**Kick-off: hospital cart-lifting transport robot**

Hospital porters spend much of the day pushing supply carts. We need a low, self-driving robot that goes under a cart, lifts it and carries it along corridors, without floor tape. We'll build 40 a year.

**Cart and dock (both fixed)**
- The cart leaves an opening 560 mm wide. Its flat load face is 355 mm above the floor, with four downward cups on a 316 mm square, 61 mm across the mouth and 20 mm deep.
- A cart may stand 15 mm out of place. Its casters must rise at least 10 mm, within 8 s.
- Laden cart: 150 kg, centred on the cups, centre of mass up to 800 mm high.
- The dock charges from below at 40 A, through two sprung contacts 44 mm apart that work 15 to 30 mm above the floor.

**Driving**
- At least 0.8 m/s fully loaded, both ways, and turning on the spot within 850 mm.
- Lift-door gaps of 30 mm and sills of 10 mm.
- Under 800 mm long and 115 kg.
- 24 V, 560 W in total (rated motor output plus controls), and 1.5 hours at that power between charges.

**People and cleaning**
- It works among patients. It must stop before it touches anyone. A touch at either end must also stop it from a 0.1 m/s creep, within 10 mm of contact.
- Stop functions to performance level d.
- Carts drip, and staff wipe everything down with disinfectant.

**Service**
- Routine work is done with the robot standing on the floor, and the battery comes out without disturbing the lift.
- With a flat battery, a technician must still be able to lower the cart and wheel the robot away.

**Making it**
This is a mid-priced product. We are a sheet-metal and light machining shop. There is no money for injection moulds, and assembly is two people at a bench.

The designer's answer:

**What the cart leaves me**

The load face is at 355 mm, so everything must pass below that. I put the lowered deck at 320 mm, with 18 mm cones on it. The cones clear the cart by 17 mm. The deck rises 35 mm to meet the load face and 15 mm more to free the casters, so the stroke is 50 mm. A body 500 mm wide leaves 30 mm each side, or 15 mm when the cart is 15 mm off.

The cone's tip is 19 mm across and the cup's mouth 61 mm, so a cup is caught up to 21 mm off centre.

Robot and cart together are 250 kg, or 2.45 kN on the floor. The lift carries 150 kg plus about 11 kg of its own moving parts: 1.58 kN.

**Keeping six wheels on the floor**

To turn on the spot I use two driven wheels on the middle line, 380 mm apart, with a caster near each corner. On a rigid frame, a sill under the casters would lift the drive wheels. Spring-loaded drive wheels are the usual cure. But a full load wants about 940 N on them, and the empty robot weighs only 981 N, so its casters would carry almost nothing.

I therefore put each drive wheel and its front caster on a rocker. The pivot is 100 mm ahead of the wheel and 125 mm behind the caster. By levers, the drive wheels carry 943 N fully loaded and each caster pair 755 N. The share stays the same when empty. Rubber stops allow 4 degrees each way.

Both rockers swing on one 20 mm cross shaft. Each puts 849 N on it, acting 98 mm outside the frame wall: 84 Nm, or 107 MPa. I make it of 42CrMo4, to leave room for shocks.

Each wheel has a 200 W motor with a 25:1 right-angle gearhead: 0.64 Nm x 25 x 0.9 = 14.4 Nm, and twice that at peak. Two wheels of 75 mm radius push 384 N rated and 768 N peak. Rolling drag at 2 % is 49 N and accelerating at 0.5 m/s² takes 125 N, so normal driving is easy. At 120 rpm the speed is 0.94 m/s. The hub is hollow and reaches over the two 6004 bearings, so the tyre's middle is only 4 mm beyond the outer bearing's middle.

Braking is limited by tipping. All that rides on the rocker pivots, cart included, has its centre of mass about 600 mm high and only about 100 mm behind them, and they are 48 mm high. The rear casters lift at about 9.81 x 100 / 552 = 1.8 m/s². The spring brakes give 10 Nm a wheel, 267 N in all, or 1.1 m/s². With gear drag I estimate 1.4 at most, still to be tested. The drivers brake at 1 m/s², which takes 0.44 m from full speed.

**Lifting level**

A scissor lift needs one actuator, but it starts nearly flat. With 300 mm arms that start 20 mm high, the horizontal force is 1.58 kN x 15, about 24 kN. Four separately driven screws would need electronics to stay level. I use four Tr16 x 4 screws fixed to the deck, with turning bronze nuts joined by one 06B chain. The deck cannot tilt while the chain is whole. The sprockets are clamped in slots one tooth long, so each screw can be set to height.

A 100 W motor with a 20:1 gearhead gives 0.32 x 20 x 0.9 = 5.8 Nm. At 30 % screw efficiency that lifts 2.7 kN; I rate it at 2.5 kN. At 150 rpm the deck rises 10 mm/s, so the full stroke takes 5 s. The thread locks itself only while friction stays above about 0.09, so the motor has a holding brake too. Two 20 mm guide posts in 50 mm bronze bushes take side loads.

The jacks stand in an 8 mm steel plate that spans 145 mm between the frame's flanges. With 395 N on a jack, and only the 43 mm of plate outside its bore counted, the stress is about 30 MPa.

**Frame and covers at forty a year**

The battery sits low in the middle, in a bay 132 mm wide between two 6 mm steel walls. Walls, floors and bulkheads slot together and are welded, so laser-cut tenons do the work of a jig. Shelves outside the walls carry most of the electronics above the wheels.

Moulded covers are ruled out. The end covers curve both ways, so they are vacuum formed in ABS, and their flanks have 3 degrees of draft. The side panels curve one way only, so they are cut flat and bent hot. Small fittings with awkward curves are sintered nylon. Shafts, nuts, posts and cones are turned. The deck is milled from 10 mm aluminium plate.

**A shell that feels a touch**

Rubber strips at both ends would collect dirt. Instead the whole shell is the bumper. It slides 10 mm each way on two steel rails, and two springs of 2 N/mm, each preloaded to 16 N, hold it in the middle. A notch in each rail opens a safety switch after 2 mm, whichever way the shell moves. From 0.1 m/s, braking at 1 m/s² takes 5 mm more, so it stops in 7 mm plus the controller's delay.

Before any touch, four laser scanners do the work: one low at each end and two at opposite corners. Pressure pads guard feet at the low ends and fingers above the corner scanners.

**Power, stops and leads**

The bought battery is 25.3 V and 44 Ah, or 1.1 kWh. Power goes through a 60 A fuse, isolator and contactor to three motor drivers. An emergency stop cuts torque at each driver and also opens the contactor; either is enough alone. The charging contacts are copper bars 20 mm above the floor, on a phenolic block.

Leads to the rockers, shell and deck hang in slack bows, and pass sheet edges through rubber trims. A lid covers the lift and much of the electronics, and its gutters take drips from the deck's edges past the shelves.

**Putting it together and getting back in**

The frame is welded and coated first. Then come the rockers, rear casters, charging block, switchgear and shelves. The lift is built complete on its plate, levelled on the bench and lowered onto two dowels. Battery, lid, deck and shell follow.

For service, a side panel comes off with two screws reached under the deck, which uncovers the end covers' screws on that side. The battery slides out backward once the rear cover, the scanner bracket and the lead between the rear foot pads are off, its two screws out and its plugs drawn. Behind a front hatch are a brake-release key and a socket for a 24 V pack.

**Check against the brief**

- Cart fit: met, at least 15 mm at each side and 17 mm above.
- Misplaced cart: caught to 21 mm against the 15 asked, which leaves 6 mm for the robot's own aim, still to be measured. Whether a full cart slides home freely is to be tested.
- Lift: met, 15 mm of caster clearance in 5 s where 10 mm in 8 s is asked, 2.5 kN against 1.58 kN.
- Dock: position met, contacts 44 mm apart and 20 mm up, within its 15 to 30 mm. The 40 A isn't shown: the heating of the contacts and their 6 mm² leads has to be measured at that current.
- Speed: met at 24 V, with 0.94 m/s; at the end of the charge, at 20 V, it may drop to just under 0.8. So the computer, which reads the battery, sends the robot back early enough to be at its dock by 21 V, where it should still do 0.94 x 21 / 24 = 0.82 m/s; to be measured with a full cart. Turning circle: met, 713 mm of 850.
- Length: met, 700 mm of 800. Mass: met by my tally, 100 kg of 115; to be weighed.
- Power: met, 2 x 200 + 100 + 60 = 560 W. Endurance: with motors and drivers about 80 % efficient, the battery gives 500 / 0.8 + 60 = 685 W, and 1,113 Wh lasts 1.6 hours. That is barely enough on a new battery, and only if the 80 % holds and no more than 1,113 - 1.5 x 685 = 85 Wh is left in it at 21 V; both are to be tested, also as it ages. Below 1.5 x 685 / 1,113 = 92 % of its capacity it falls short, so a larger battery has to be found before release.
- 30 mm gap: needs 0.52 x 755 = 393 N, which is a friction of 0.42 at the tyres, and somewhat more in reverse, when the rockers shift load from the drive wheels to the casters. Likely on a dry floor; to be tested.
- 10 mm sill: missed from rest. It asks up to about 790 N, which is about the motors' peak and more than the tyres' grip. Rolling at 0.3 m/s, the robot carries 11 J against the 7.6 J that lifts the front, so sills must be taken rolling. If it is stopped against one, the computer has it back off 0.1 m and run up again at 1 m/s², for which 250 + 49 = 299 N is enough: that takes 0.3² / (2 x 1) = 0.045 m, plus up to 0.04 m that the casters use up in swinging round. To be tested.
- Stopping before a touch: to be tested; the scanners' fields must cover 0.44 m plus the delay.
- Contact stop: to be tested. The 3 mm left of the 10 mm allow a delay of 30 ms. The shell doesn't feel a sideways push; the scanners alone guard the flanks.
- Performance level d: the parts and two channels are chosen for it; the whole is to be assessed.
- Drips past the lid, and disinfectant on the ABS: to be tested.
- Service on the floor and battery removal: met; panels and covers draw off level, and the 128 mm wide battery leaves through a 132 mm opening below the lift plate. Flat-battery rescue: provided for; the force to push the robot against its gearheads is to be tested.
- No floor tape: the computer is meant to steer by the scanners; to be proved in real corridors.
- Making: no part needs an injection mould. Two people at a bench can't safely lift the finished 100 kg, so a hoist must be provided, and a trial build has to show the rest.
- Price: not costed; parts and hours must be priced for 40 a year before release.

Two trade-offs remain. The rockers are unsprung, so joints in the floor will be felt. And the load must sit near the middle: about 155 mm too far forward would lift the rear casters even at rest, and in a stop at 1.4 m/s² about 155 x (1 - 1.4 / 1.8) = 34 mm is enough. So before release the robot must be made to detect such a load and refuse to drive off with it. This need is missed: how to weigh the load's front against its rear has to be worked out, and the limit has to come from the brake test. The model doesn't have this load check.

design.py (build123d, millimetres) builds the pieces and their assembly, and ends with product, the parts list, where each made piece names the folder of its shop programs. Its other words: bodies: what moves as one, the first standing still; joins: how the copies of a body hold; joints: a tree, each at 0 in the pose drawn; stops: copies that meet at the end of a range; couples: gears, screws, belts and cables; followers: pushed along until they touch; rolls: how it runs on the floor; springs: their two ends; cables: drawn only; order: each copy with the way it comes from, and how far; show: about six seconds of the product at work; along: threaded on before the wire is fixed; window: a spring in windows of both bodies; carries: the load of its use; yearly: how many are made in a year; spec: the ratings, loads, sizes and flows of such a product; drives: what moves each axis; tools: tool points with their payload. Part 1 of 4:

FILE: design.py
"""Hospital cart-lifting transport robot: a differential-drive base with a four-jack lifting deck. The front is -x."""

import functools
import math

from build123d import *


# Shell
LENGTH, WIDTH, DECK_TOP = 700, 500, 320
WALL, BOND = 3, 0.1
HEM, BELLY, RIM = 29, 115, 270
BARREL_R, SHOULDER_R = 340, 20
BOW_R, CORNER_R, CORNER_Y = 400, 120, 128.5
DRAFT = 3
SEAM_X, SEAM_GAP, SEAM_SUNK = 168, 3, 1
OPEN_X, OPEN_Y, OPEN_R = 240, 168, 25
NOTCH_MOUTH, NOTCH_BACK, NOTCH_Y = 192, 160, 198
POCKET_W, POCKET_OUT, POCKET_IN, POCKET_Y = 84, 37, 90, 201
ARCH_TOP, ARCH_FLAT, ARCH_R = 70, 115, 55
STRIP_Z, STRIP_L, STRIP_H = 235, 364, 17
LENS_T, LENS_LAP = 3, 5
HATCH_Z, HATCH_W, HATCH_H, HATCH_R = 163, 158, 86, 7
HATCH_SUNK, HATCH_GAP, LATCH_Y, LATCH_Z = 1.5, 1.2, -23, 137
HATCH_T, HATCH_LEDGE, HATCH_RIM, FRAME_DEEP, LATCH_GRIP = 4, 4, 6, 7.5, 5
HINGE_Y, HINGE_SUNK, HINGE_D, HINGE_L, HINGE_HOLE, KNUCKLE_R, LEDGE_BACK, HATCH_OPEN = 64, 9, 3, 12, 8, 4.5, 15, 126
BUTTON_X, BUTTON_Z, BUTTON_WELL, BUTTON_SUNK = 80, 238, 33, 12
END_TAB_X, END_TAB_Y, END_TAB_L, TAB_W = 230, 70, 34, 20
SIDE_TAB_XS, TAB_T, TAB_UNDER, TAB_SCREW_Z, TAB_SCREW_D = (-66, 30), 5, 261, 275, 6
EAR_Y, EAR_TOP, EAR_TENON = 166, 282, 10
SIDE_LUG_X, LUG_W, LUG_DEEP, LUG_KEY = 128, 10, 6, 3
RIB_LAP, RIB_BACK, RIB_T, RIB_SCREW_X, RIB_SCREW_PITCH = 14, 8, 4, 151, 12
BOW_X = BOW_R - LENGTH / 2
BOW_ANGLE = math.degrees(math.asin(CORNER_Y / (BOW_R - CORNER_R)))
CORNER_X = BOW_X - (BOW_R - CORNER_R) * math.cos(math.radians(BOW_ANGLE))

# The whole shell is the bumper: it slides on two rails, lengthwise, and springs keep it in the middle
SHELL_TRAVEL, SHELL_PLAY = 10, 0.5
RAIL_X, RAIL_Y, RAIL_Z, RAIL_H, RAIL_T, RAIL_SCREW_X, RAIL_SCREW_D = 172, 233.5, 143, 24, 3, 88, 8
RAIL_GROMMET = (8, 11, RAIL_T, 1.5)  # bore, hole, sheet, lip
SPRING_D, SPRING_WIRE, SPRING_COILS, SPRING_FREE, SPRING_L, PIP = 12, 1.2, 8, 52, 44, 5
PIP_L = SHELL_TRAVEL + 2
RAMP_X, RAMP_Y, RAMP_W, RAMP_DEEP, RAMP_ANGLE = -11, 221, 40, 3, 25
BUMPER_Y, BUMPER_H, BUMPER_PITCH, BUMPER_ROLLER = 186, 16, 20, 10

# Deck
DECK_L, DECK_W, DECK_T, DECK_BOW, DECK_R, DECK_EDGE = 574, 394, 10, 420, 42, 1.5
LINE_X, LINE_Y, LINE_W, LINE_DEEP = 96, 79, 2.5, 1
CONE_AT, CONE_D, CONE_TIP, CONE_H, CONE_RIM = 158, 60, 19, 18, 4
CONE_SPIGOT, CONE_SUNK = 20, 4
PATCH_X, PATCH_Y, PATCH_L, PATCH_W, PATCH_T, PATCH_R, PATCH_LEDGE = 26, 99, 100, 32, 2, 4.5, 4
DECK_SCREW_QUARTER = [(268, 0), (172, 0), (143, 38), (171, 102), (150, 119), (52, 124)]
DECK_CBORE_D, DECK_CBORE_DEEP = 10, 6
HEAD_POCKET_D, HEAD_POCKET_DEEP = 19, 6
CARRIER_T, CARRIER_W, CARRIER_INSET, SKIRT_H = 4, 300, 9, 26
SKIRTS = [(-165, -105), (75, 165)]
CARRIER_WINDOWS = [(0, 0, 230, 130), (220, 0, 66, 180), (-220, 0, 66, 180)]  # x, y, length, width
CART_SENSOR_PITCH = 80
DECK_UNDER = DECK_TOP - DECK_T
CARRIER_UNDER = DECK_UNDER - CARRIER_T

# Frame
BAY_T, BAY_BEND_R, PLATE, BEND_R, SLOT_PLAY = 6, 8, 4, 4, 0.2
BAY_X, BAY_Y, FRAME_BOTTOM, FRAME_TOP = 252, 66, 30, 217
FLOOR_Z, WALL_TOP, FLANGE_Y = 66, 200, 108
WALL_FLANGES = [(-246, -190), (-45, 45), (190, 246)]
WALL_STRIP_X, WALL_STRIP_L = 117, 140  # leads cross over the battery between the flanges
WALL_TENONS, FLOOR_TENONS, TENON = (110, 175), (-190, 0, 190), 30
WING_Y, KEEL_Y, FRONT_WING_Z, LEDGE_Y, LEDGE_R = 190, 97, 127, 150, 363
WAY_L, WAY_H, WAY_Y, WAY_Z = 64, 32, 148, 184
CHARGE_WINDOW = (150, 110, 44, 30)  # x, z, length, height
SHELF_WAY = (-78, 113)
SHELF_T, SHELF_Z, SHELF_X, SHELF_Y, SHELF_LIP, SHELF_SCREWS, SHELF_SCREW_Z = 3, 162, 172, 226, 31, (-163, 0, 163), 187
APRON_X, APRON_Z = 105, 130
BRACKET_T, BRACKET_Z, BRACKET_X, BRACKET_Y, BRACKET_LIP, BRACKET_EAR, BRACKET_SCREW = 3, 110, 320, 78, 30, (99, 20), (80, 130)
BRACKET_DOWEL_Y, LIFT_DOWEL = 91, (204, 92)
WALL_Y, END_X, SHELF_TOP = BAY_Y + BAY_T, BAY_X + PLATE, SHELF_Z + SHELF_T

# Running gear
WHEEL_D, WHEEL_W, TRACK, RIM_D = 150, 40, 380, 130
CASTER_X, CASTER_Y, CASTER_D, CASTER_TRAIL = 225, 146, 65, 20
CASTER_H, CASTER_PLATE, CASTER_PITCH, PAD, PAD_T, PAD_TENON, GUSSET = 82, 60, 46, 68, 8, 20, 50
PIVOT_X, PIVOT_Z, SHAFT_D, ROCKER_SWING = -100, 48, 20, 4
ROCKER_IN, ROCKER_T, ROCKER_HEAD_R, ROCKER_EYE_R, ROCKER_NOSE_X, ROCKER_EAR_Z = 152, 10, 45, 24, -240, 131
BOSS_D, BOSS_SEAT, BUSH_D, BUSH_L, BUSH_FLANGE, COLLAR_W, END_FLOAT = 36, 32, 23, 21.5, 1.5, 15, 0.3
BUFFER_D, BUFFER_H, NOSE_BUFFER, TAIL_BUFFER, BUFFER_FLANGE_Z, BUFFER_FLANGE_W = 20, 15, (-230, 128), (58, 157), 115, 44
STOP_POST_H, STOP_POST_HOLE = 60, 16  # the tail buffers hang from the lift plate, through the shelves
PILOT_D, GEARBOX_PCD, GEARBOX_W, MOTOR_RISE = 50, 76, 74, 33
WHEEL_BEARING_AT, HUB_FROM, HUB_TO, AXLE_FROM = 6, 35, 55, -62  # from the rocker's outer face
AXLE_KEYS = [(-36, 32), (45, 14)]  # middle, length: DIN 6885 6 x 6
AXLE_Z, ROCKER_OUT = WHEEL_D / 2, ROCKER_IN + ROCKER_T
BOSS_FROM, BOSS_TO = WALL_Y + COLLAR_W + END_FLOAT + BUSH_FLANGE, ROCKER_OUT + 4
OUTER_COLLAR = BOSS_TO + BUSH_FLANGE + END_FLOAT
GUARD_T, GUARD_Z, GUARD_H, GUARD_X, GUARD_W, GUARD_ANGLE, GUARD_FOOT, GUARD_PITCH, EDGE_T = 4, 60, 64, 308, 66, 17, 28, 36, 4
EDGE_SCREW_X, EDGE_SCREW_PITCH = -24, 24

# Lift
STROKE, OVERTRAVEL = 50, 2  # the limit sensors end the stroke; the hard stops lie that much beyond
LEAD, SCREW_D, THREAD_ANGLE, SCREW_ROOT, NUT_ROOT, RELIEF_R, THREAD_PLAY = 4, 16, 30, 5.75, 8.25, 5.6, 0.1  # ISO 2904 Tr16 x 4
PITCH, TEETH, ROLLER_D, LINKS = 9.525, 18, 6.35, 128  # ISO 606 06B-1
JACK_X, JACK_Y = 15 * PITCH, 11 * PITCH
GUIDE_X, GUIDE_Y = 190, 148
LIFT_T, LIFT_X, LIFT_Y = 8, 250, 176
LIFT_SCREW_QUARTER = [(22, 90), (225, 92)]
JACK_BODY, JACK_FLANGE, JACK_FLANGE_T, JACK_PCD, JACK_SEAT = 56, 74, 5, 65, -25  # heights from the lift plate's top
NUT_TOP, NUT_BOTTOM, NUT_THREAD, NUT_FLANGE, NUT_FLANGE_FROM, NUT_SPIGOT = 26, -30, 28, 44, 8, 25
SCREW_FLATS, SPIGOT_H, SCREW_PLAIN = 10, 3.5, 53  # the plain shank lands on the nut: the lower hard stop
GUIDE_D, GUIDE_BODY, GUIDE_FLANGE, GUIDE_FLANGE_T, GUIDE_PCD, GUIDE_H, GUIDE_SPIGOT = 20, 28, 52, 6, 40, 42, 12
SPROCKET_T, SPROCKET_AT, SPROCKET_PCD, SPROCKET_TIP = 5, 14.5, 36, 59
SEATING_ANGLE, TOOTH_FLANK_R, TOOTH_RELIEF = 130, 16, 1.2  # ISO 606 tooth form; the sides are relieved on a radius of one pitch
LIFT_MOTOR_AT, LIFT_MOTOR_PCD, LIFT_MOTOR_PILOT, LIFT_SHAFT_D, HUB_SEAT, HUB_TOP = (80, 109), 52, 40, 14, 3, 23
IDLER_X, IDLER_Y, IDLER_TRAVEL, IDLER_SPIGOT, IDLER_FLATS, IDLER_SPIGOT_H = 8, 124, 6, 18, 14, 6
SLIDE_T, SLIDE_W, SLIDE_BACK, SLIDE_AHEAD, DRAW_Y, DRAW_BLOCK, DRAW_PITCH = 10, 26, 10, 22, 166, (38, 12), 24
PILLAR_H, LID_T, LID_Y = 30, 2, 170
GUTTER_X, GUTTER_IN, GUTTER_OUT, GUTTER_DEEP = 176, 173, 200, 10
JACK_GROMMET, LEAD_GROMMET = (17, 24), (11, 16)  # bore, hole
FENCE_X, FENCE_Y, FENCE_WING, FENCE_H = 180, 171, 50, 21
SERVICE_AT, SERVICE_OPENING, SERVICE_COVER, SERVICE_PITCH = (0, -130), (80, 44), (124, 56), 106
PILLARS = [(-232, 0), (232, 0), (-90, 165), (90, 165), (-90, -165), (90, -165)]
STOP_NECK, STOP_NECK_H, FLAG_D, FLAG_T = 23, 8, 30, 5
LIMIT_X, LIMIT_Y, LIMIT_PITCH, LIMIT_SETTING = 233, 136, 12, 3
LIMIT_HEIGHTS = (-OVERTRAVEL - STOP_NECK_H, -STROKE - OVERTRAVEL - STOP_NECK_H - FLAG_T)  # level with the flag's leading edge at each end of the stroke
LIFT_Z = FRAME_TOP + LIFT_T
LID_Z = LIFT_Z + PILLAR_H
LID_TOP = LID_Z + LID_T
PITCH_R = PITCH / 2 / math.sin(math.pi / TEETH)
TOOTH_RELIEF_FROM = SPROCKET_TIP / 2 - math.sqrt(PITCH**2 - (PITCH - TOOTH_RELIEF) ** 2)
CHAIN_Z = LIFT_Z + SPROCKET_AT + SPROCKET_T / 2
POST_L = CARRIER_UNDER - FRAME_TOP + STROKE + OVERTRAVEL
SCREW_L, SCREW_RELIEF = CARRIER_UNDER - (LIFT_Z + NUT_TOP - NUT_THREAD) + STROKE, -SCREW_PLAIN - 2 * LEAD
SCREW_GROOVE, NUT_GROOVE = -SCREW_L - LEAD, NUT_TOP + LEAD  # where each groove's middle crosses +x, clear of the metal

# Sensors and lamps
SCANNER_X, SCANNER_Y, SCANNER_BODY, SCANNER_HEAD, SCANNER_H = 217, 164, 50, 42, 70
SEAT_T, SEAT_TAIL, SEAT_SCREW, SCANNER_PITCH, CAP_PAD_T = 4, 55, (40, 15), 36, 4
LOW_SCANNER_X, LOW_SCANNER_BODY, LOW_SCANNER_H, LOW_SCANNER_PITCH = 294, 68, 85, (30, 50)
LAMP_X, LAMP_YS, ANTENNAS = -194, (18, 44), [(-204, 92), (-199, -67)]
LIGHT_R, LIGHT_W, LIGHT_ANGLE, LIGHT_SCREW_R, LIGHT_SCREW_ANGLE, LIGHT_POST, BOARD_T = 360, 21, 27, 347, 20, 15, 1.6

# Electrics
BATTERY_L, BATTERY_W, BATTERY_H = 456, 128, 130
BATTERY_FOOT, BATTERY_TONGUE, BATTERY_LIP, BATTERY_SCREW = 4, 60, 3, (48, 50)  # the screw's y and z, on the rear bulkhead
DRIVER_XS, DRIVER_Y, DRIVER_PITCH = (-124, -51, 136), 190, 56
BOARD_AT, BOARD_L, BOARD_W, BOARD_HOLE_IN, BOARD_POST = (-90, -168), 124, 84, 6, 8
SAFETY_AT, SAFETY_PITCH, RADIO_AT, RADIO_PITCH = (62, -99), 64, (138, -190), 36
COMPUTER_AT, COMPUTER_PITCH = (130, 112), (98, 60)
ISOLATOR_AT, FUSE_AT, CONTACTOR_AT, BUS_AT, CONVERTER_AT = (-64, 174), (6, 153), (76, 172), (146, 138), (-146, 146)  # y, z on the front bulkhead
ISOLATOR_PITCH, FUSE_PITCH, CONTACTOR_PITCH, BUS_PITCH, CONVERTER_PITCH = 40, 60, 52, 64, 66
KEY_PANEL_X, KEY_PANEL_Y, KEY_PANEL_H, KEY_PANEL_T, KEY_PANEL_FOOT, KEY_PANEL_SCREW = 314, 58, 34, 2, 18, (298, 49)
KEY_Z, KEY_YS, KEY_BARREL = 135, (0, 30), 19  # key switch, rescue socket
CHARGE_X, CHARGE_L, CHARGE_W, CHARGE_T, CHARGE_R, CONTACT_Y, CONTACT_L, CONTACT_W, CONTACT_T, CONTACT_PITCH = 175, 110, 110, 6, 6, 22, 70, 20, 4, 40
CHARGE_PITCH, CHARGE_OPENING, TERMINAL_H, TERMINAL_HOLE = 92, (62, 66), 20, 12
PLUG_PITCH, PLUG_ROW = 16, 32
BOARD_PLUGS = {name: ((k - 2.5) * PLUG_PITCH, side * PLUG_ROW) for side, row in (
    (1, ("supply", "safety", "computer", "control")),
    (-1, ("front light", "green lamp", "white lamp", "far sensor", "near sensor", "rear light"))) for k, name in enumerate(row)}
LIGHT_PLUG_ANGLE, LIGHT_PLUG_R = 9, 345
CABLE_BEND = 3.5  # radius, in diameters

# Standard parts
THREAD_PITCH = {3: 0.5, 4: 0.7, 5: 0.8, 6: 1, 8: 1.25}
CLEAR = {3: 3.4, 4: 4.5, 5: 5.5, 6: 6.6, 8: 9}
CORE = {3: 2.5, 4: 3.3, 5: 4.2, 6: 5, 8: 6.8}
CAP_HEAD = {3: 5.5, 4: 7, 5: 8.5, 6: 10, 8: 13}
BUTTON_HEAD = {3: 5.7, 4: 7.6, 5: 9.5, 6: 10.5, 8: 14}
COUNTERSINK = {4: 9.2, 5: 11.2}
CLINCH_HOLE, STANDOFF_HOLE, BEARING_W = 6.4, 4.2, 12

DOWN = (Align.CENTER, Align.CENTER, Align.MAX)
CUT = Mode.SUBTRACT
SIDES = (1, -1)


# ---------------------------------------------------------------- patterns and sketches


def polar(radius, angle):
    return radius * math.cos(math.radians(angle)), radius * math.sin(math.radians(angle))


def ring(pcd, count, start=45, at=(0, 0)):
    return [(at[0] + x, at[1] + y) for x, y in (polar(pcd / 2, start + 360 * k / count) for k in range(count))]


def grid(along, across, at=(0, 0)):
    """The corners of a rectangle; two points if one side is 0."""
    return list(dict.fromkeys((at[0] + i * along / 2, at[1] + j * across / 2) for i in SIDES for j in SIDES))


def quartered(points):
    return [p for x, y in points for p in grid(2 * x, 2 * y)]


def both_ends(points):
    """The points, then the same turned half round."""
    return [(s * x, s * y) for s in SIDES for x, y in points]


def on_bow(radius, angle):
    x, y = polar(radius, 180 - angle)
    return BOW_X + x, y


def level(z):
    return Plane.XY.offset(z)


def along(y):
    """The upright plane at y, drawn in x and z; its normal is -y."""
    return Plane.XZ.offset(-y)


def across(x):
    """The upright plane at x, drawn in y and z; its normal is +x."""
    return Plane.YZ.offset(x)


def upright(x, y, heading):
    c, s = polar(1, heading)
    return Plane((x, y, 0), x_dir=(c, s, 0), z_dir=(s, -c, 0))


def discs(points, d, plane=Plane.XY):
    with BuildSketch(plane) as sketch:
        with Locations(*points):
            Circle(d / 2)
    return sketch.sketch


def panes(points, length, width, radius=0, plane=Plane.XY):
    with BuildSketch(plane) as sketch:
        with Locations(*points):
            RectangleRounded(length, width, radius) if radius else Rectangle(length, width)
    return sketch.sketch


def slots(points, length, width, plane=Plane.XY, turn=0):
    with BuildSketch(plane) as sketch:
        with Locations(*points):
            SlotOverall(length, width, rotation=turn)
    return sketch.sketch


def chamfered(profile):
    """The corners of a turned profile; a third number breaks that corner."""
    points = []
    for k, (r, z, *size) in enumerate(profile):
        for other in (profile[k - 1], profile[(k + 1) % len(profile)]) if size else ():
            step = size[0] / math.dist((r, z), other[:2])
            points.append((r + (other[0] - r) * step, z + (other[1] - z) * step))
        points += [] if size else [(r, z)]
    return points


def half_section(profile):
    with BuildSketch(Plane.XZ) as sketch:
        Polygon(*chamfered(profile), align=None)
    return sketch.sketch


def tube(bore, outside, z0, z1, edge=0):
    corner = (edge,) if edge else ()
    return [(bore / 2, z0), (outside / 2, z0, *corner), (outside / 2, z1, *corner), (bore / 2, z1)]


def blind_thread(d, mouth, depth):
    """Profile of a tapped hole, from its mouth to the drill's point; depth is negative downward."""
    way = math.copysign(1, depth)
    floor = mouth + depth + way * 3 * THREAD_PITCH[d]
    return [(d / 2, mouth), (d / 2, mouth + depth), (CORE[d] / 2, mouth + depth), (CORE[d] / 2, floor), (0, floor + way * 0.3 * CORE[d])]


def bent(line, t, radius, plane):
    """Section of a sheet whose middle follows line, with that inside radius at each bend."""
    points = [Vector(p) for p in line]
    ways = [(b - a).normalized() for a, b in zip(points, points[1:])]
    pairs = list(zip([ways[0], *ways], [*ways, ways[-1]]))
    lefts = [Vector(-(a + b).Y, (a + b).X) * (t / 2 / (1 + a.dot(b))) for a, b in pairs]
    with BuildSketch(plane) as sketch:
        Polygon(*[p - n for p, n in zip(points, lefts)], *[p + n for p, n in zip(points, lefts)][::-1], align=None)
        for p, n, (a, b) in list(zip(points, lefts, pairs))[1:-1]:
            inward = n * math.copysign(1, a.cross(b).Z)
            fillet(sketch.vertices().sort_by_distance(p + inward)[0], radius)
            fillet(sketch.vertices().sort_by_distance(p - inward)[0], radius + t)
    return sketch.sketch


JACKS = [(JACK_X, -JACK_Y), (JACK_X, JACK_Y), (-JACK_X, JACK_Y), (-JACK_X, -JACK_Y)]
GUIDES = both_ends([(GUIDE_X, GUIDE_Y)])
CONES = quartered([(CONE_AT, CONE_AT)])
PATCHES = both_ends([(PATCH_X, PATCH_Y)])
DECK_SCREWS = quartered(DECK_SCREW_QUARTER)
CART_SENSOR_SCREWS = [p for at in PATCHES for p in grid(CART_SENSOR_PITCH, 0, at)]
LIFT_SCREWS = quartered(LIFT_SCREW_QUARTER)
JACK_SCREWS = [p for at in JACKS for p in ring(JACK_PCD, 4, at=at)]
GUIDE_SCREWS = both_ends(ring(GUIDE_PCD, 3, 45, GUIDES[0]))
LIFT_MOTOR_SCREWS = ring(LIFT_MOTOR_PCD, 4, at=LIFT_MOTOR_AT)
LIMIT_SCREWS = grid(0, LIMIT_PITCH, (LIMIT_X - 3, LIMIT_Y + 26))
DRAW_SCREWS = grid(DRAW_PITCH, 0, (IDLER_X, DRAW_Y))
LIFT_DOWELS = both_ends([LIFT_DOWEL])
EARS = both_ends([(x, PLATE / 2 - EAR_Y) for x in SIDE_TAB_XS])
RAIL_SCREWS, RAIL_GROMMETS = grid(2 * RAIL_SCREW_X, 0, (0, RAIL_Z)), grid(2 * SIDE_LUG_X, 0, (0, RAIL_Z))
RIB_SCREWS = grid(2 * RIB_SCREW_X, RIB_SCREW_PITCH, (0, RAIL_Z))
BUMPER_SCREWS = both_ends(grid(BUMPER_PITCH, 0, (RAMP_X, -BUMPER_Y)))
SERVICE_SCREWS = grid(SERVICE_PITCH, 0, SERVICE_AT)
KEY_PANEL_SCREWS = grid(0, 2 * KEY_PANEL_SCREW[1], (-KEY_PANEL_SCREW[0], 0))
EDGE_SCREWS = grid(0, EDGE_SCREW_PITCH, (EDGE_SCREW_X, 0))
LIGHT_SCREWS = [on_bow(LIGHT_SCREW_R, k * LIGHT_SCREW_ANGLE) for k in (-1, 0, 1)]
GUARD_SCREWS = [p for s in SIDES for p in grid(0, GUARD_PITCH, (s * (KEEL_Y - GUARD_FOOT + 7), GUARD_Z))]
BRACKET_SCREWS, BRACKET_DOWELS = [grid(2 * y, 0, (0, BRACKET_SCREW[1])) for y in (BRACKET_SCREW[0], BRACKET_DOWEL_Y)]
LOW_SCANNER_SCREWS = grid(*LOW_SCANNER_PITCH, (-LOW_SCANNER_X, 0))
SWITCHGEAR_SCREWS = [*ring(ISOLATOR_PITCH * math.sqrt(2), 2, at=ISOLATOR_AT), *grid(FUSE_PITCH, 0, FUSE_AT), *grid(0, CONTACTOR_PITCH, CONTACTOR_AT), *grid(BUS_PITCH, 0, BUS_AT),
                     *grid(CONVERTER_PITCH, 0, CONVERTER_AT)]
COMPUTER_SCREWS = grid(*COMPUTER_PITCH, COMPUTER_AT)
NOSE_BUFFERS, TAIL_BUFFERS = [grid(0, 2 * y, (x, 0)) for x, y in (NOSE_BUFFER, TAIL_BUFFER)]
BATTERY_SCREWS = grid(2 * BATTERY_SCREW[0], 0, (0, BATTERY_SCREW[1]))
CHARGE_SCREWS = grid(CHARGE_PITCH, CHARGE_PITCH)  # tapped into the frame, so they stand outside the tracks that the dock's contacts wipe
CONTACTS, CONTACT_SCREWS = grid(0, 2 * CONTACT_Y), grid(CONTACT_PITCH, 2 * CONTACT_Y)
BOARD_HOLES = grid(BOARD_L - 2 * BOARD_HOLE_IN, BOARD_W - 2 * BOARD_HOLE_IN)
BOARD_SCREWS = [(BOARD_AT[0] + x, BOARD_AT[1] + y) for x, y in BOARD_HOLES]
DRIVER_SCREWS = [p for x in DRIVER_XS for p in grid(0, DRIVER_PITCH, (x, DRIVER_Y))]
CONTROL_SCREWS = grid(SAFETY_PITCH, 0, SAFETY_AT) + grid(0, RADIO_PITCH, RADIO_AT)
PANEL_HOLES = [*((LAMP_X, y) for y in LAMP_YS), *ANTENNAS]
SCANNER_SPOT = Pos(-SCANNER_X, SCANNER_Y) * Rot(0, 0, 135)  # its x points out of the corner
SEAT_HOLES = grid(0, 2 * SEAT_SCREW[1], (-SEAT_SCREW[0], 0))
SEAT_SCREWS = both_ends([tuple((SCANNER_SPOT * Pos(p)).position)[:2] for p in SEAT_HOLES])


def on_barrel(z):
    """How far the shell lies inside its widest line at height z, and its lean there."""
    lean = math.asin((z - BELLY) / BARREL_R)
    return BARREL_R * (1 - math.cos(lean)), math.degrees(lean)


def under_bow(y, z, sunk):
    """A place that much under the front face: its x runs to the left, its z points outward."""
    inset, lean = on_barrel(z)
    turn = Pos(BOW_X, 0) * Rot(0, 0, -math.degrees(math.asin(y / (BOW_R - inset))))
    return turn * Plane((inset - BOW_R, 0, z), x_dir=(0, -1, 0), z_dir=Vector(-1, 0, 0).rotate(Axis.Y, lean)).offset(-sunk).location


HINGE, LATCH = under_bow(HINGE_Y, HATCH_Z, HINGE_SUNK), under_bow(LATCH_Y, LATCH_Z, HATCH_SUNK)
CAM_Z = -FRAME_DEEP - 0.65
BUTTON_PLANE = Plane((BUTTON_X, on_barrel(BUTTON_Z)[0] - WIDTH / 2, BUTTON_Z), x_dir=(1, 0, 0), z_dir=Vector(0, -1, 0).rotate(Axis.X, -on_barrel(BUTTON_Z)[1]))


# ---------------------------------------------------------------- shell


def barrel_section(reach, under, foot):
    """Half the shell's upright section, under its outer face by that much, before the shoulder is rounded."""
    radius, top = BARREL_R - under, RIM + 5
    hem, crown = [(reach - BARREL_R + math.sqrt(radius**2 - (z - BELLY) ** 2), z) for z in (foot, top)]
    with BuildSketch() as section:
        with BuildLine():
            RadiusArc(hem, crown, -radius)
            Polyline(crown, (0, top), (0, foot), hem)
        make_face()
    return section.sketch


def rim_plane(under):
    return Plane((-SEAM_X, 0, RIM), z_dir=Vector(0, 0, 1).rotate(Axis.Y, -DRAFT)).offset(-under)


@functools.cache
def end_body(under, foot=HEM, past=10):
    """The solid of the front end: bow, corners and flanks, with a top that falls toward the bow."""
    flank = 90 + DRAFT
    bow, corner = barrel_section(BOW_R, under, foot), barrel_section(CORNER_R, under, foot)
    with BuildPart() as body:
        revolve(upright(BOW_X, 0, 180 - BOW_ANGLE) * bow, Axis((BOW_X, 0, 0), (0, 0, 1)), 2 * BOW_ANGLE)
        for side, start in ((1, flank), (-1, 180 + BOW_ANGLE)):
            y = side * CORNER_Y
            revolve(upright(CORNER_X, y, start) * corner, Axis((CORNER_X, y, 0), (0, 0, 1)), 180 - BOW_ANGLE - flank)
            extrude(upright(CORNER_X, y, side * flank) * corner, amount=side * 80)
        extrude(panes([(CORNER_X + 40, 0)], 80, 2 * CORNER_Y + 40, plane=level(foot)), amount=RIM + 5 - foot)
        split(bisect_by=across(past - SEAM_X), keep=Keep.BOTTOM)
        split(bisect_by=rim_plane(under), keep=Keep.BOTTOM)
        top = body.faces().sort_by(Axis.Z)[-1]
        fillet(top.edges().sort_by(Axis.X)[:-1], SHOULDER_R - under)
    return body.part


def side_body(under, length, foot=HEM):
    with BuildPart() as body:
        extrude(upright(0, 0, -90) * barrel_section(WIDTH / 2, under, foot), amount=length / 2, both=True)
        split(bisect_by=level(RIM - under), keep=Keep.BOTTOM)
        fillet(body.edges().filter_by(Axis.X).group_by(Axis.Z)[-1].sort_by(Axis.Y)[0], SHOULDER_R - under)
    return body.part


def top_opening():
    """The opening under the deck, with a pocket for the scanner in two opposite corners."""
    with BuildSketch() as opening:
        RectangleRounded(2 * OPEN_X, 2 * OPEN_Y, OPEN_R)
        with Locations(*[Rot(0, 0, a) * SCANNER_SPOT * Pos((POCKET_OUT - POCKET_IN) / 2, 0) for a in (0, 180)]):
            RectangleRounded(POCKET_OUT + POCKET_IN, POCKET_W, OPEN_R)
    return opening.sketch


def end_opening():
    """Beside the scanner the rim is cut back as far as the seam, so that the cover draws off past it."""
    with BuildSketch() as opening:
        add(top_opening())
        add(panes([(0, POCKET_Y / 2)], 2 * SCANNER_X, POCKET_Y, OPEN_R / 2))
    return opening.sketch


def lug_keys():
    """Notches in the side panel's rim that place its two lugs."""
    return panes(grid(2 * SIDE_LUG_X, 0, (0, -OPEN_Y)), LUG_W + 2 * BOND, 2 * LUG_KEY)


def end_cover(hatch):
    with BuildPart() as cover:
        add(end_body(0))
        add(end_body(WALL, HEM - 5, 12), mode=CUT)
        split(bisect_by=across(-SEAM_X - SEAM_GAP / 2), keep=Keep.BOTTOM)
        extrude(level(RIM - 18) * end_opening(), amount=25, mode=CUT)
        front = across(-BAY_X)
        extrude(slots([(0, ARCH_TOP - ARCH_R)], 2 * (ARCH_FLAT + ARCH_R), 2 * ARCH_R, front), amount=-110, mode=CUT)
        extrude(slots([(0, STRIP_Z)], STRIP_L, STRIP_H, front), amount=-110, mode=CUT)
        if hatch:
            extrude(panes([(0, HATCH_Z)], HATCH_W, HATCH_H, HATCH_R, front), amount=-110, mode=CUT)
    return cover.part


def make_front_cover():
    return end_cover(hatch=True)


def make_rear_cover():
    return end_cover(hatch=False)  # its arch and light slot repeat the front's


def make_side_panel():
    with BuildPart() as panel:
        add(side_body(0, 2 * SEAM_X - SEAM_GAP))
        add(side_body(WALL, LENGTH, HEM - 5), mode=CUT)
        inset, lean = on_barrel(HEM)
        split(bisect_by=Plane((0, inset - WIDTH / 2, HEM), z_dir=Vector(0, 0, 1).rotate(Axis.X, -lean)))  # the hem is square to the sheet
        extrude(level(RIM - 10) * top_opening(), amount=20, mode=CUT)
        extrude(level(RIM - 10) * lug_keys(), amount=20, mode=CUT)
        with BuildSketch(level(RIM - 10)):
            Polygon((-NOTCH_MOUTH / 2, -OPEN_Y), (-NOTCH_BACK / 2, -NOTCH_Y), (NOTCH_BACK / 2, -NOTCH_Y), (NOTCH_MOUTH / 2, -OPEN_Y), align=None)
        extrude(amount=20, mode=CUT)
        extrude(discs([(0, 0)], BUTTON_WELL, BUTTON_PLANE), amount=8, both=True, mode=CUT)
    return panel.part


def make_light_lens():
    with BuildPart() as lens:
        add(end_body(WALL + BOND))
        add(end_body(WALL + BOND + LENS_T, HEM - 5, 12), mode=CUT)
        extrude(panes([(0, STRIP_Z)], STRIP_L + 2 * LENS_LAP, STRIP_H + 2 * LENS_LAP, plane=across(-BAY_X)), amount=-110, mode=Mode.INTERSECT)
    return lens.part


def hatch_window(grow):
    return panes([(0, HATCH_Z)], HATCH_W + 2 * grow, HATCH_H + 2 * grow, HATCH_R + grow, across(-LENGTH / 2))


def make_hatch_frame():
    with BuildPart() as frame:
        extrude(hatch_window(HATCH_RIM), amount=40)
        add(end_body(WALL + BOND), mode=Mode.INTERSECT)
        extrude(hatch_window(0), amount=40, mode=CUT)
        with BuildPart():  # the ledge for the shut door; the open door lies against the window's edge
            extrude(hatch_window(1), amount=40)
            add(end_body(HATCH_SUNK + HATCH_T + BOND), mode=Mode.INTERSECT)
            extrude(hatch_window(-HATCH_LEDGE), amount=40, mode=CUT)
            split(bisect_by=Plane(HINGE * Pos(LEDGE_BACK, 0) * Rot(0, 90, 0)))
        add(end_body(HATCH_SUNK + FRAME_DEEP), mode=CUT)
        with Locations(HINGE):
            Cylinder((HINGE_D + BOND) / 2, 2 * HATCH_H, rotation=(90, 0, 0), mode=CUT)
    return frame.part


def make_hatch():
    with BuildPart() as door:
        extrude(hatch_window(-HATCH_GAP), amount=40)
        add(end_body(HATCH_SUNK + HATCH_T), mode=CUT)
        with Locations(HINGE):  # the knuckle
            Cylinder(KNUCKLE_R, 2 * HATCH_H, rotation=(90, 0, 0))
            Box(20, 2 * HATCH_H, 2 * KNUCKLE_R, align=(Align.MAX, Align.CENTER, Align.CENTER))
        extrude(hatch_window(-HATCH_GAP), amount=40, mode=Mode.INTERSECT)
        add(end_body(HATCH_SUNK), mode=Mode.INTERSECT)
        with Locations(LATCH):
            Cylinder(9.5, LATCH_GRIP, align=DOWN)
            Cylinder(6.1, 4 * LATCH_GRIP, mode=CUT)
        with Locations(HINGE), Locations(*grid(0, HATCH_H)):
            Cylinder(HINGE_D / 2 + 0.15, 2 * HINGE_HOLE, rotation=(90, 0, 0), mode=CUT)
    return door.part


def make_latch_cam():
    with BuildPart() as cam:
        extrude(slots([(0, -6.5)], 25, 12, turn=90), amount=-2)
        extrude(panes([(0, 0)], 5.2, 5.2), amount=-2, mode=CUT)
    return cam.part


def make_button_cup():
    with BuildPart() as cup:
        flange, outside, floor = BUTTON_WELL / 2 + 5, BUTTON_WELL / 2 + 2, -BUTTON_SUNK
        revolve(half_section([(11.15, floor - 3), (outside, floor - 3), (outside, -7), (flange, -7), (flange, 0),
                              (BUTTON_WELL / 2, 0), (BUTTON_WELL / 2, floor), (11.15, floor)]), Axis.Z)  # IEC 60947 hole, 22.3
        with Locations((0, 0, -BARREL_R)):
            Cylinder(BARREL_R - WALL - BOND, 60, rotation=(0, 90, 0), mode=Mode.INTERSECT)
    return cup.part


def make_end_tab():
    """Bonded under the rim with its step against the cut edge; it glides on the lid."""
    seat = level(LID_TOP + BOND)
    with BuildPart() as tab:
        extrude(panes([(-END_TAB_X - END_TAB_L / 2, 0)], END_TAB_L, TAB_W, 3, seat), amount=12)
        split(bisect_by=rim_plane(WALL + BOND), keep=Keep.BOTTOM)
        extrude(panes([((BOND - OPEN_X - END_TAB_X) / 2, 0)], OPEN_X - END_TAB_X - BOND, TAB_W, plane=seat), amount=8)
        chamfer(tab.faces().sort_by(Axis.Z)[0].edges().sort_by(Axis.X)[-1], 1.5)
    return tab.part


def make_side_tab():
    """Bonded under the rim with its step against the notch; its slot rides on a shoulder screw."""
    face, slot = EAR_Y + SHELL_PLAY, 2 * SHELL_TRAVEL + TAB_SCREW_D + 3
    with BuildPart() as tab:
        add(side_body(WALL + BOND, TAB_W))
        split(bisect_by=level(TAB_UNDER))
        split(bisect_by=along(-face))
        extrude(panes([(0, 2 + BOND - NOTCH_Y)], TAB_W, 4, plane=level(TAB_UNDER)), amount=RIM - 1 - TAB_UNDER)
        extrude(panes([(0, (TAB_UNDER + EAR_TOP) / 2)], slot + 10, EAR_TOP - TAB_UNDER, 4, along(-face)), amount=TAB_T)
        extrude(slots([(0, TAB_SCREW_Z)], slot, TAB_SCREW_D + SHELL_PLAY, along(-face)), amount=TAB_T, mode=CUT)
    return tab.part


def seam_rib(mirrored):
    """Bonded inside an end cover with its bead against the cover's edge. It backs the seam, and takes the end of a rail in its socket."""
    edge, outside = BOND - SEAM_X - SEAM_GAP / 2, RAIL_Y + RAIL_T
    bead, socket, paddle = SEAM_GAP - BOND - SHELL_PLAY, SEAM_GAP + RIB_BACK, 8 - RIB_SCREW_X - edge
    with BuildPart() as rib:
        add(end_body(WALL + BOND))
        split(bisect_by=across(edge), keep=Keep.BOTTOM)
        split(bisect_by=across(edge - RIB_LAP))
        add(Pos(edge + bead / 2, 0) * side_body(SEAM_SUNK, bead))
        add(Pos(edge + socket / 2, 0) * side_body(WALL + 3 * BOND, socket))
        with BuildPart(mode=CUT):
            add(side_body(WALL + RIB_T, LENGTH, HEM - 5))
            extrude(panes([(-RAIL_Y - 7, RAIL_Z)], 20, RAIL_H + 6, plane=across(edge - RIB_LAP)), amount=RIB_LAP + socket, mode=CUT)
        split(bisect_by=along(-POCKET_Y))
        extrude(panes([(edge + paddle / 2, RAIL_Z)], paddle, RAIL_H, 3, along(-outside)), amount=RIB_T)
        extrude(panes([(RAIL_T / 2 + BOND - outside, RAIL_Z)], RAIL_T + 2 * BOND, RAIL_H + 4 * BOND, plane=across(-RAIL_X)), amount=RAIL_X, mode=CUT)
        extrude(discs([p for p in RIB_SCREWS if p[0] < 0], CLEAR[4], along(-outside)), amount=RIB_T, mode=CUT)
        if mirrored:
            mirror(about=Plane.XZ, mode=Mode.REPLACE)
    return rib.part


def make_left_seam_rib():
    return seam_rib(mirrored=False)


def make_right_seam_rib():
    return seam_rib(mirrored=True)


def make_side_lug():
    """A rib bonded inside the side panel, keyed into its rim; its barbed peg snaps into a grommet of the rail."""
    r, lip = RAIL_GROMMET[0] / 2, RAIL_GROMMET[3]
    with BuildPart() as lug:
        add(side_body(WALL + BOND, LUG_W, RAIL_Z - LUG_W))
        add(side_body(WALL + LUG_DEEP, 2 * LUG_W), mode=CUT)
        split(bisect_by=along(-OPEN_Y))
        extrude(panes([(0, (BOND - LUG_KEY) / 2 - OPEN_Y)], LUG_W, LUG_KEY - BOND, plane=level(RIM - LUG_DEEP)), amount=LUG_DEEP - 0.5)
        with BuildSketch(Plane((0, -RAIL_Y, RAIL_Z), x_dir=(1, 0, 0), z_dir=(0, 0, 1))):
            Polygon((0, -8), (r + 0.8, -8), (r + 0.8, -RAIL_T - lip), (r, -RAIL_T - lip), (r, lip), (r + 0.7, lip + 0.7), (r - 1.5, lip + 5), (0, lip + 5), align=None)
        revolve(axis=Axis((0, 0, RAIL_Z), (0, 1, 0)))
    return lug.part


def spring_window(plane):
    """A pip at each end keeps the spring in, and straight: it is longer than the shell's travel, and never leaves the coils."""
    with BuildSketch(plane) as window:
        with Locations((0, RAIL_Z)):
            Rectangle(SPRING_L, SPRING_D + 0.5)
            for s in SIDES:
                Polygon(*[(s * x, s * z) for x, z in ((SPRING_L / 2, -PIP / 2), (SPRING_L / 2, PIP / 2), (SPRING_L / 2 - PIP_L, PIP / 3), (SPRING_L / 2 - PIP_L, -PIP / 3))], align=None, mode=CUT)
    return window.sketch


RAMP_Z, RAMP_RUN = SHELF_TOP + BUMPER_H / 2, RAMP_DEEP / math.tan(math.radians(RAMP_ANGLE))
ROLLER_Y = RAMP_Y + RAMP_DEEP - BUMPER_ROLLER / 2 / math.cos(math.radians(RAMP_ANGLE))


def make_shell_rail():
    """Ties the end covers together. The notch in its tab presses the bumper switch whichever way the shell is pushed."""
    face, t = along(-RAIL_Y), RAIL_T
    with BuildPart() as rail:
        extrude(panes([(0, RAIL_Z)], 2 * RAIL_X, RAIL_H, 3, face), amount=t)
        extrude(bent([(-RAIL_Y - t / 2, RAIL_Z), (-RAIL_Y - t / 2, RAMP_Z), (-RAMP_Y, RAMP_Z)], t, t, across(RAMP_X)), amount=RAMP_W / 2, both=True)
        with BuildSketch(level(RAMP_Z)):
            Polygon((RAMP_X - RAMP_RUN, -RAMP_Y), (RAMP_X, -RAMP_Y - RAMP_DEEP), (RAMP_X + RAMP_RUN, -RAMP_Y), align=None)
        extrude(amount=t, both=True, mode=CUT)
        extrude(spring_window(face), amount=t, mode=CUT)
        extrude(slots(RAIL_SCREWS, 2 * SHELL_TRAVEL + RAIL_SCREW_D, RAIL_SCREW_D + 0.3, face), amount=t, mode=CUT)
        extrude(discs(RAIL_GROMMETS, RAIL_GROMMET[1], face), amount=t, mode=CUT)
        extrude(discs(RIB_SCREWS, 4, face), amount=t, mode=CUT)
    return rail.part


def make_shell_spring():
    with BuildPart() as spring:
        revolve(half_section(tube(SPRING_D - 2 * SPRING_WIRE, SPRING_D, 0, SPRING_L)), Axis.Z)
    return spring.part


# ---------------------------------------------------------------- deck


def deck_outline(length, width, radius):
    with BuildSketch() as outline:
        Rectangle(2 * length, width)
        for s in SIDES:
            with Locations((s * (DECK_BOW - DECK_L / 2), 0)):
                Circle(DECK_BOW - (DECK_L - length) / 2, mode=Mode.INTERSECT)
        fillet([v for v in outline.vertices() if abs(v.Y) > width / 4], radius)
    return outline.sketch


def make_deck():
    with BuildPart() as deck:
        extrude(deck_outline(DECK_L, DECK_W, DECK_R), amount=-DECK_T)
        chamfer(deck.edges().group_by(Axis.Z)[-1], DECK_EDGE)
        extrude(panes(grid(2 * LINE_X, 0), LINE_W, 2 * DECK_W), amount=-LINE_DEEP, mode=CUT)
        extrude(panes(grid(0, 2 * LINE_Y), 2 * DECK_L, LINE_W), amount=-LINE_DEEP, mode=CUT)
        extrude(panes(PATCHES, PATCH_L, PATCH_W, PATCH_R), amount=-PATCH_T - BOND, mode=CUT)
        extrude(panes(PATCHES, PATCH_L - 2 * PATCH_LEDGE, PATCH_W - 2 * PATCH_LEDGE, PATCH_R), amount=-DECK_T, mode=CUT)
        with Locations(*DECK_SCREWS):
            CounterBoreHole(CLEAR[4] / 2, DECK_CBORE_D / 2, DECK_CBORE_DEEP)
        with Locations(*CONES):
            CounterBoreHole(CLEAR[8] / 2, CONE_SPIGOT / 2, CONE_SUNK)
        extrude(discs(JACKS + GUIDES, HEAD_POCKET_D, level(-DECK_T)), amount=HEAD_POCKET_DEEP, mode=CUT)
    return deck.part


CONE_PROFILE = [*blind_thread(8, 0.5 - CONE_SUNK, 13)[::-1], (CONE_SPIGOT / 2 - 0.05, 0.5 - CONE_SUNK, 0.5), (CONE_SPIGOT / 2 - 0.05, 0), (CONE_D / 2, 0, 0.4),
                (CONE_D / 2, CONE_RIM), (CONE_TIP / 2, CONE_H), (0, CONE_H)]


def make_cone():
    with BuildPart() as cone:
        revolve(half_section(CONE_PROFILE), Axis.Z)
    return cone.part


def make_deck_window():
    with BuildPart() as window:
        extrude(panes([(0, 0)], PATCH_L - 0.6, PATCH_W - 0.6, PATCH_R - 0.3), amount=-PATCH_T)
    return window.part


def make_deck_carrier():
    edge, t = CARRIER_W / 2, CARRIER_T
    root = edge - t - BEND_R
    with BuildPart() as carrier:
        with BuildSketch():
            add(deck_outline(DECK_L - 2 * CARRIER_INSET, 2 * (GUIDE_Y + 22), DECK_R - CARRIER_INSET))
            with Locations(*grid(0, 2 * (root - t + 25))):
                RectangleRounded(2 * SKIRTS[1][1] + 12, 50, 5, mode=CUT)
            with Locations(*both_ends([((a + b) / 2, -root + t) for a, b in SKIRTS[:1]])):
                Rectangle(SKIRTS[0][1] - SKIRTS[0][0], 2 * t)
            with Locations(*both_ends([((a + b) / 2, -root + t) for a, b in SKIRTS[1:]])):
                Rectangle(SKIRTS[1][1] - SKIRTS[1][0], 2 * t)
        extrude(amount=-t)
        for s in SIDES:
            for a, b in SKIRTS:
                line = [(-s * (root - t), -t / 2), (-s * (edge - t / 2), -t / 2), (-s * (edge - t / 2), -SKIRT_H)]
                extrude(bent(line, t, BEND_R, across(s * a)), amount=s * (b - a))
        for x, y, length, width in CARRIER_WINDOWS:
            extrude(panes([(x, y)], length, width, 15), amount=-t, mode=CUT)
        extrude(panes(PATCHES, 60, 22, 4), amount=-t, mode=CUT)
        with BuildSketch():  # the jack screws' flats, which keep them from turning
            with Locations(*JACKS):
                Circle(SCREW_D / 2 + 0.15)
            add(panes(JACKS, 2 * SCREW_D, SCREW_FLATS + 0.3), mode=Mode.INTERSECT)
        extrude(amount=-t, mode=CUT)
        for points, d in ((GUIDES, GUIDE_SPIGOT + 0.3), (DECK_SCREWS + CART_SENSOR_SCREWS, 4)):
            extrude(discs(points, d), amount=-t, mode=CUT)
    return carrier.part


# ---------------------------------------------------------------- frame


def make_side_wall():
    face, t = along(WALL_Y), BAY_T
    with BuildPart() as wall:
        extrude(panes([(0, (FRAME_BOTTOM + WALL_TOP) / 2)], 2 * BAY_X, WALL_TOP - FRAME_BOTTOM, plane=face), amount=t)
        extrude(panes([(0, z) for z in WALL_TENONS], 2 * END_X, TENON, plane=face), amount=t)
        for a, b in WALL_FLANGES:
            line = [(WALL_Y - t / 2, WALL_TOP), (WALL_Y - t / 2, FRAME_TOP - t / 2), (FLANGE_Y, FRAME_TOP - t / 2)]
            extrude(bent(line, t, BAY_BEND_R, across(a)), amount=b - a)
        extrude(panes([(x, z) for x in FLOOR_TENONS for z in (FRAME_BOTTOM + t / 2, FLOOR_Z - t / 2)], TENON + SLOT_PLAY, t + SLOT_PLAY, plane=face), amount=t, mode=CUT)
        extrude(panes([CHARGE_WINDOW[:2]], *CHARGE_WINDOW[2:], 8, face), amount=t, mode=CUT)
        extrude(discs(grid(2 * PIVOT_X, 0, (0, PIVOT_Z)), SHAFT_D, face), amount=t, mode=CUT)
        extrude(discs([(x, SHELF_SCREW_Z) for x in SHELF_SCREWS], 5, face), amount=t, mode=CUT)
        extrude(discs([(-x, z) for x, z in COMPUTER_SCREWS], 4, face), amount=t, mode=CUT)
        extrude(discs([*(p for p in LIFT_SCREWS if p[1] > 0), LIFT_DOWEL], 6, level(FRAME_TOP)), amount=-t, mode=CUT)
    return wall.part


def bay_plate():
    with BuildSketch() as plate:
        Rectangle(2 * BAY_X, 2 * BAY_Y)
        with Locations(*[(x, 0) for x in FLOOR_TENONS]):
            Rectangle(TENON, 2 * WALL_Y)
    return plate.sketch


def make_battery_floor():
    with BuildPart() as floor:
        extrude(bay_plate(), amount=-BAY_T)
    return floor.part


def make_belly_plate():
    with BuildPart() as belly:
        extrude(bay_plate(), amount=BAY_T)
        extrude(panes([(CHARGE_X, 0)], *CHARGE_OPENING, 6), amount=BAY_T, mode=CUT)
        extrude(discs([(CHARGE_X + x, y) for x, y in CHARGE_SCREWS], 5), amount=BAY_T, mode=CUT)
    return belly.part


def cable_ways(front):
    return grid(2 * WAY_Y, 0, (0, WAY_Z)) + [(0, WAY_Z)] * front


def bulkhead(front):
    face, t = across(-END_X), PLATE
    wing = FRONT_WING_Z if front else CASTER_H + PAD_T
    top = FRAME_TOP - t - BEND_R - 2
    with BuildPart() as plate:
        extrude(panes([(0, (FRAME_BOTTOM + top) / 2)], 2 * KEEL_Y, top - FRAME_BOTTOM, 3, face), amount=t)
        extrude(panes([(0, (wing + top) / 2)], 2 * WING_Y, top - wing, 3, face), amount=t)
        with BuildPart():  # the ledge for the light board follows the bow
            line = [(-END_X + t / 2, top), (-END_X + t / 2, FRAME_TOP - t / 2), (-LENGTH / 2, FRAME_TOP - t / 2)]
            extrude(bent(line, t, BEND_R, along(0)), amount=LEDGE_Y, both=True)
            extrude(discs([(BOW_X, 0)], 2 * LEDGE_R), amount=RIM, mode=Mode.INTERSECT)
        if front:
            line = [(-END_X + t / 2, wing), (-END_X + t / 2, BUFFER_FLANGE_Z + t / 2), (NOSE_BUFFER[0] + 13, BUFFER_FLANGE_Z + t / 2)]
            for s in SIDES:
                extrude(bent(line, t, BEND_R, along(s * NOSE_BUFFER[1])), amount=BUFFER_FLANGE_W / 2, both=True)
            extrude(discs(NOSE_BUFFERS, CLEAR[6], level(BUFFER_FLANGE_Z)), amount=t, mode=CUT)
            extrude(discs(SWITCHGEAR_SCREWS, 4, face), amount=t, mode=CUT)
            extrude(panes([(0, FLOOR_Z + BATTERY_FOOT / 2)], BATTERY_TONGUE + 6, BATTERY_FOOT + 1, plane=face), amount=t, mode=CUT)  # holds the battery's tongue down
        else:
            extrude(panes([(0, FLOOR_Z + BATTERY_H / 2 + 1)], 2 * BAY_Y, BATTERY_H + 4, plane=face), amount=t, mode=CUT)  # the battery slides out here
            extrude(discs(BATTERY_SCREWS, 4, face), amount=t, mode=CUT)
        extrude(panes([(s * (WALL_Y - BAY_T / 2), z) for s in SIDES for z in WALL_TENONS], BAY_T + SLOT_PLAY, TENON + SLOT_PLAY, plane=face), amount=t, mode=CUT)
        extrude(panes(cable_ways(front), WAY_L, WAY_H, 8, face), amount=t, mode=CUT)
        extrude(discs(GUARD_SCREWS + BRACKET_SCREWS + BRACKET_DOWELS, 4, face), amount=t, mode=CUT)
        extrude(discs(LIGHT_SCREWS, 3, level(FRAME_TOP)), amount=-t, mode=CUT)
    return plate.part


def make_front_bulkhead():
    return bulkhead(front=True)


def make_rear_bulkhead():
    return bulkhead(front=False)


def make_caster_pad():
    """Under the nose of a rocker, whose tenon places it."""
    with BuildPart() as pad:
        extrude(panes([(0, 0)], PAD, PAD, 5), amount=PAD_T)
        extrude(panes([(0, ROCKER_IN + ROCKER_T / 2 - CASTER_Y)], PAD_TENON + SLOT_PLAY, ROCKER_T + SLOT_PLAY), amount=PAD_T, mode=CUT)
        extrude(discs(grid(CASTER_PITCH, CASTER_PITCH), 6), amount=PAD_T, mode=CUT)
    return pad.part


def make_rear_pad():
    """Lies in the corner of side wall and rear bulkhead, and is welded to both: the wall takes the caster's push, and the wing is not bent."""
    wall, keel, back, half = WALL_Y - CASTER_Y, KEEL_Y + SLOT_PLAY - CASTER_Y, BAY_X - CASTER_X, PAD / 2
    with BuildPart() as pad:
        with BuildSketch() as outline:
            Polygon(*chamfered([(-half, wall), (back, wall, 5), (back, keel), (half, keel), (half, half), (-half, half)]), align=None)
            fillet(outline.vertices().group_by(Axis.Y)[-1], 5)
        extrude(amount=PAD_T / 2, both=True)
        extrude(discs(grid(CASTER_PITCH, CASTER_PITCH), 6), amount=PAD_T, both=True, mode=CUT)
    return pad.part

def make_gusset():
    with BuildPart() as gusset:
        with BuildSketch(along(0)):
            Polygon((-GUSSET, 0), (-6, 0), (0, 6), (0, GUSSET), (-8, GUSSET), (-GUSSET, 8), align=None)
        extrude(amount=PLATE / 2, both=True)
    return gusset.part


def shelf(side, holes, lips):
    t = SHELF_T
    root = WALL_Y + 2 * t
    with BuildPart() as tray:
        extrude(panes([(0, side * (root + t + SHELF_Y) / 2)], 2 * SHELF_X, SHELF_Y - root - t, plane=level(SHELF_Z)), amount=t)
        fillet(tray.edges().filter_by(Axis.Z).group_by(Axis.Y)[-1 if side > 0 else 0], 8)
        for a, b in lips:
            line = [(side * (root + 2 * t), SHELF_Z + t / 2), (side * (WALL_Y + t / 2), SHELF_Z + t / 2), (side * (WALL_Y + t / 2), SHELF_Z + SHELF_LIP)]
            extrude(bent(line, t, t, across(a)), amount=b - a)
        extrude(discs([(x, SHELF_SCREW_Z) for x in SHELF_SCREWS], CLEAR[5], along(side * WALL_Y)), amount=-side * t, mode=CUT)
        apron = side * (RAIL_Y - SHELL_PLAY - t / 2)  # carries the shell's rail
        extrude(bent([(side * (SHELF_Y - t), SHELF_Z + t / 2), (apron, SHELF_Z + t / 2), (apron, APRON_Z)], t, t, across(0)), amount=APRON_X, both=True)
        extrude(spring_window(along(apron)), amount=t, both=True, mode=CUT)
        extrude(discs(RAIL_SCREWS, CLINCH_HOLE, along(apron)), amount=t, both=True, mode=CUT)
        holes = [*holes, ([p for p in BUMPER_SCREWS if p[1] * side > 0], CLEAR[4]), ([(TAIL_BUFFER[0], side * TAIL_BUFFER[1])], STOP_POST_HOLE)]
        for points, d in holes:
            extrude(discs(points, d, level(SHELF_Z)), amount=t, mode=CUT)
        extrude(panes([(SHELF_WAY[0], side * SHELF_WAY[1])], WAY_L, WAY_H, 8, level(SHELF_Z)), amount=t, mode=CUT)  # for the wheel motor's leads
    return tray.part


def make_drive_shelf():
    x, y = LIFT_MOTOR_AT
    with BuildPart() as tray:
        add(shelf(1, [(DRIVER_SCREWS, CLEAR[4])], [(-SHELF_X, x - 35), (x + 43, SHELF_X)]))
        extrude(panes([(x + 4, y - 26)], 78, 120, 15, level(SHELF_Z)), amount=SHELF_T, mode=CUT)
    return tray.part


def make_control_shelf():
    return shelf(-1, [(CONTROL_SCREWS, CLEAR[4]), (BOARD_SCREWS, STANDOFF_HOLE)], [(-SHELF_X, SHELF_X)])


def make_nose_bracket():
    t = BRACKET_T
    with BuildPart() as bracket:
        line = [(-END_X - t / 2, BRACKET_Z + BRACKET_LIP), (-END_X - t / 2, BRACKET_Z + t / 2), (-BRACKET_X, BRACKET_Z + t / 2)]
        extrude(bent(line, t, t, along(0)), amount=BRACKET_Y, both=True)
        fillet(bracket.edges().filter_by(Axis.Z).group_by(Axis.X)[0], 4)
        extrude(panes([(0, BRACKET_SCREW[1])], 2 * BRACKET_EAR[0], BRACKET_EAR[1], 3, across(-END_X)), amount=-t)  # ears that reach past the battery's way
        extrude(discs(BRACKET_SCREWS, CLEAR[4], across(-END_X)), amount=-t, mode=CUT)
        extrude(discs(LOW_SCANNER_SCREWS, CLEAR[4], level(BRACKET_Z)), amount=t, mode=CUT)
        extrude(discs(BRACKET_DOWELS, 4 + SLOT_PLAY, across(-END_X)), amount=-t, mode=CUT)
        extrude(discs(KEY_PANEL_SCREWS, CLINCH_HOLE, level(BRACKET_Z)), amount=t, mode=CUT)
    return bracket.part


def make_key_panel():
    """Stands on the front nose bracket, just behind the hatch."""
    face, t, seat = across(-KEY_PANEL_X), KEY_PANEL_T, BRACKET_Z + BRACKET_T
    with BuildPart() as panel:
        extrude(panes([(0, KEY_Z + 1)], 2 * KEY_PANEL_Y, KEY_PANEL_H, plane=face), amount=t)
        fillet(panel.edges().filter_by(Axis.X).group_by(Axis.Z)[-1], 4)
        for x, y in KEY_PANEL_SCREWS:
            extrude(bent([(t / 2 - KEY_PANEL_X, KEY_Z), (t / 2 - KEY_PANEL_X, seat + t / 2), (x + 9, seat + t / 2)], t, t, along(y)), amount=KEY_PANEL_FOOT / 2, both=True)
        extrude(discs([(y, KEY_Z) for y in KEY_YS], KEY_BARREL + 0.2, face), amount=t, mode=CUT)
        extrude(discs(KEY_PANEL_SCREWS, CLEAR[5], level(seat)), amount=t, mode=CUT)
    return panel.part


def guard_line():
    y, (out, back) = KEEL_Y - GUARD_T / 2, polar(GUARD_W, GUARD_ANGLE)
    return [(-END_X - GUARD_T / 2, KEEL_Y - GUARD_FOOT), (-END_X - GUARD_T / 2, y), (-GUARD_X, y), (back - GUARD_X, y + out)]


GUARD_FACE = Pos(guard_line()[2]) * Rot(0, 0, -GUARD_ANGLE) * Pos(-GUARD_T / 2, GUARD_W / 2 + 2) * Rot(0, -90, 0) * Rot(0, 0, 90)


def make_guard():
    with BuildPart() as guard:
        extrude(bent(guard_line(), GUARD_T, GUARD_T, Plane.XY), amount=GUARD_H / 2, both=True)
        extrude(discs([(y, z - GUARD_Z) for y, z in GUARD_SCREWS if y > 0], CLEAR[4], across(-END_X)), amount=-GUARD_T, mode=CUT)
        extrude(discs(EDGE_SCREWS, 3, Plane(GUARD_FACE)), amount=-GUARD_T, mode=CUT)
    return guard.part


def make_charge_block():
    with BuildPart() as block:
        extrude(panes([(0, 0)], CHARGE_L, CHARGE_W, CHARGE_R), amount=-CHARGE_T)
        extrude(discs(CHARGE_SCREWS + CONTACT_SCREWS, CLEAR[5]), amount=-CHARGE_T, mode=CUT)
        extrude(discs(CONTACTS, TERMINAL_HOLE), amount=-CHARGE_T, mode=CUT)  # each terminal stands on the copper itself, and clamps no plastic
    return block.part


def make_charge_contact():
    with BuildPart() as contact:
        extrude(panes([(0, 0)], CONTACT_L, CONTACT_W, 4), amount=CONTACT_T)
        with Locations(Rot(180, 0, 0)), Locations((0, 0), *grid(CONTACT_PITCH, 0)):
            CounterSinkHole(CLEAR[5] / 2, COUNTERSINK[5] / 2, counter_sink_angle=90)
    return contact.part
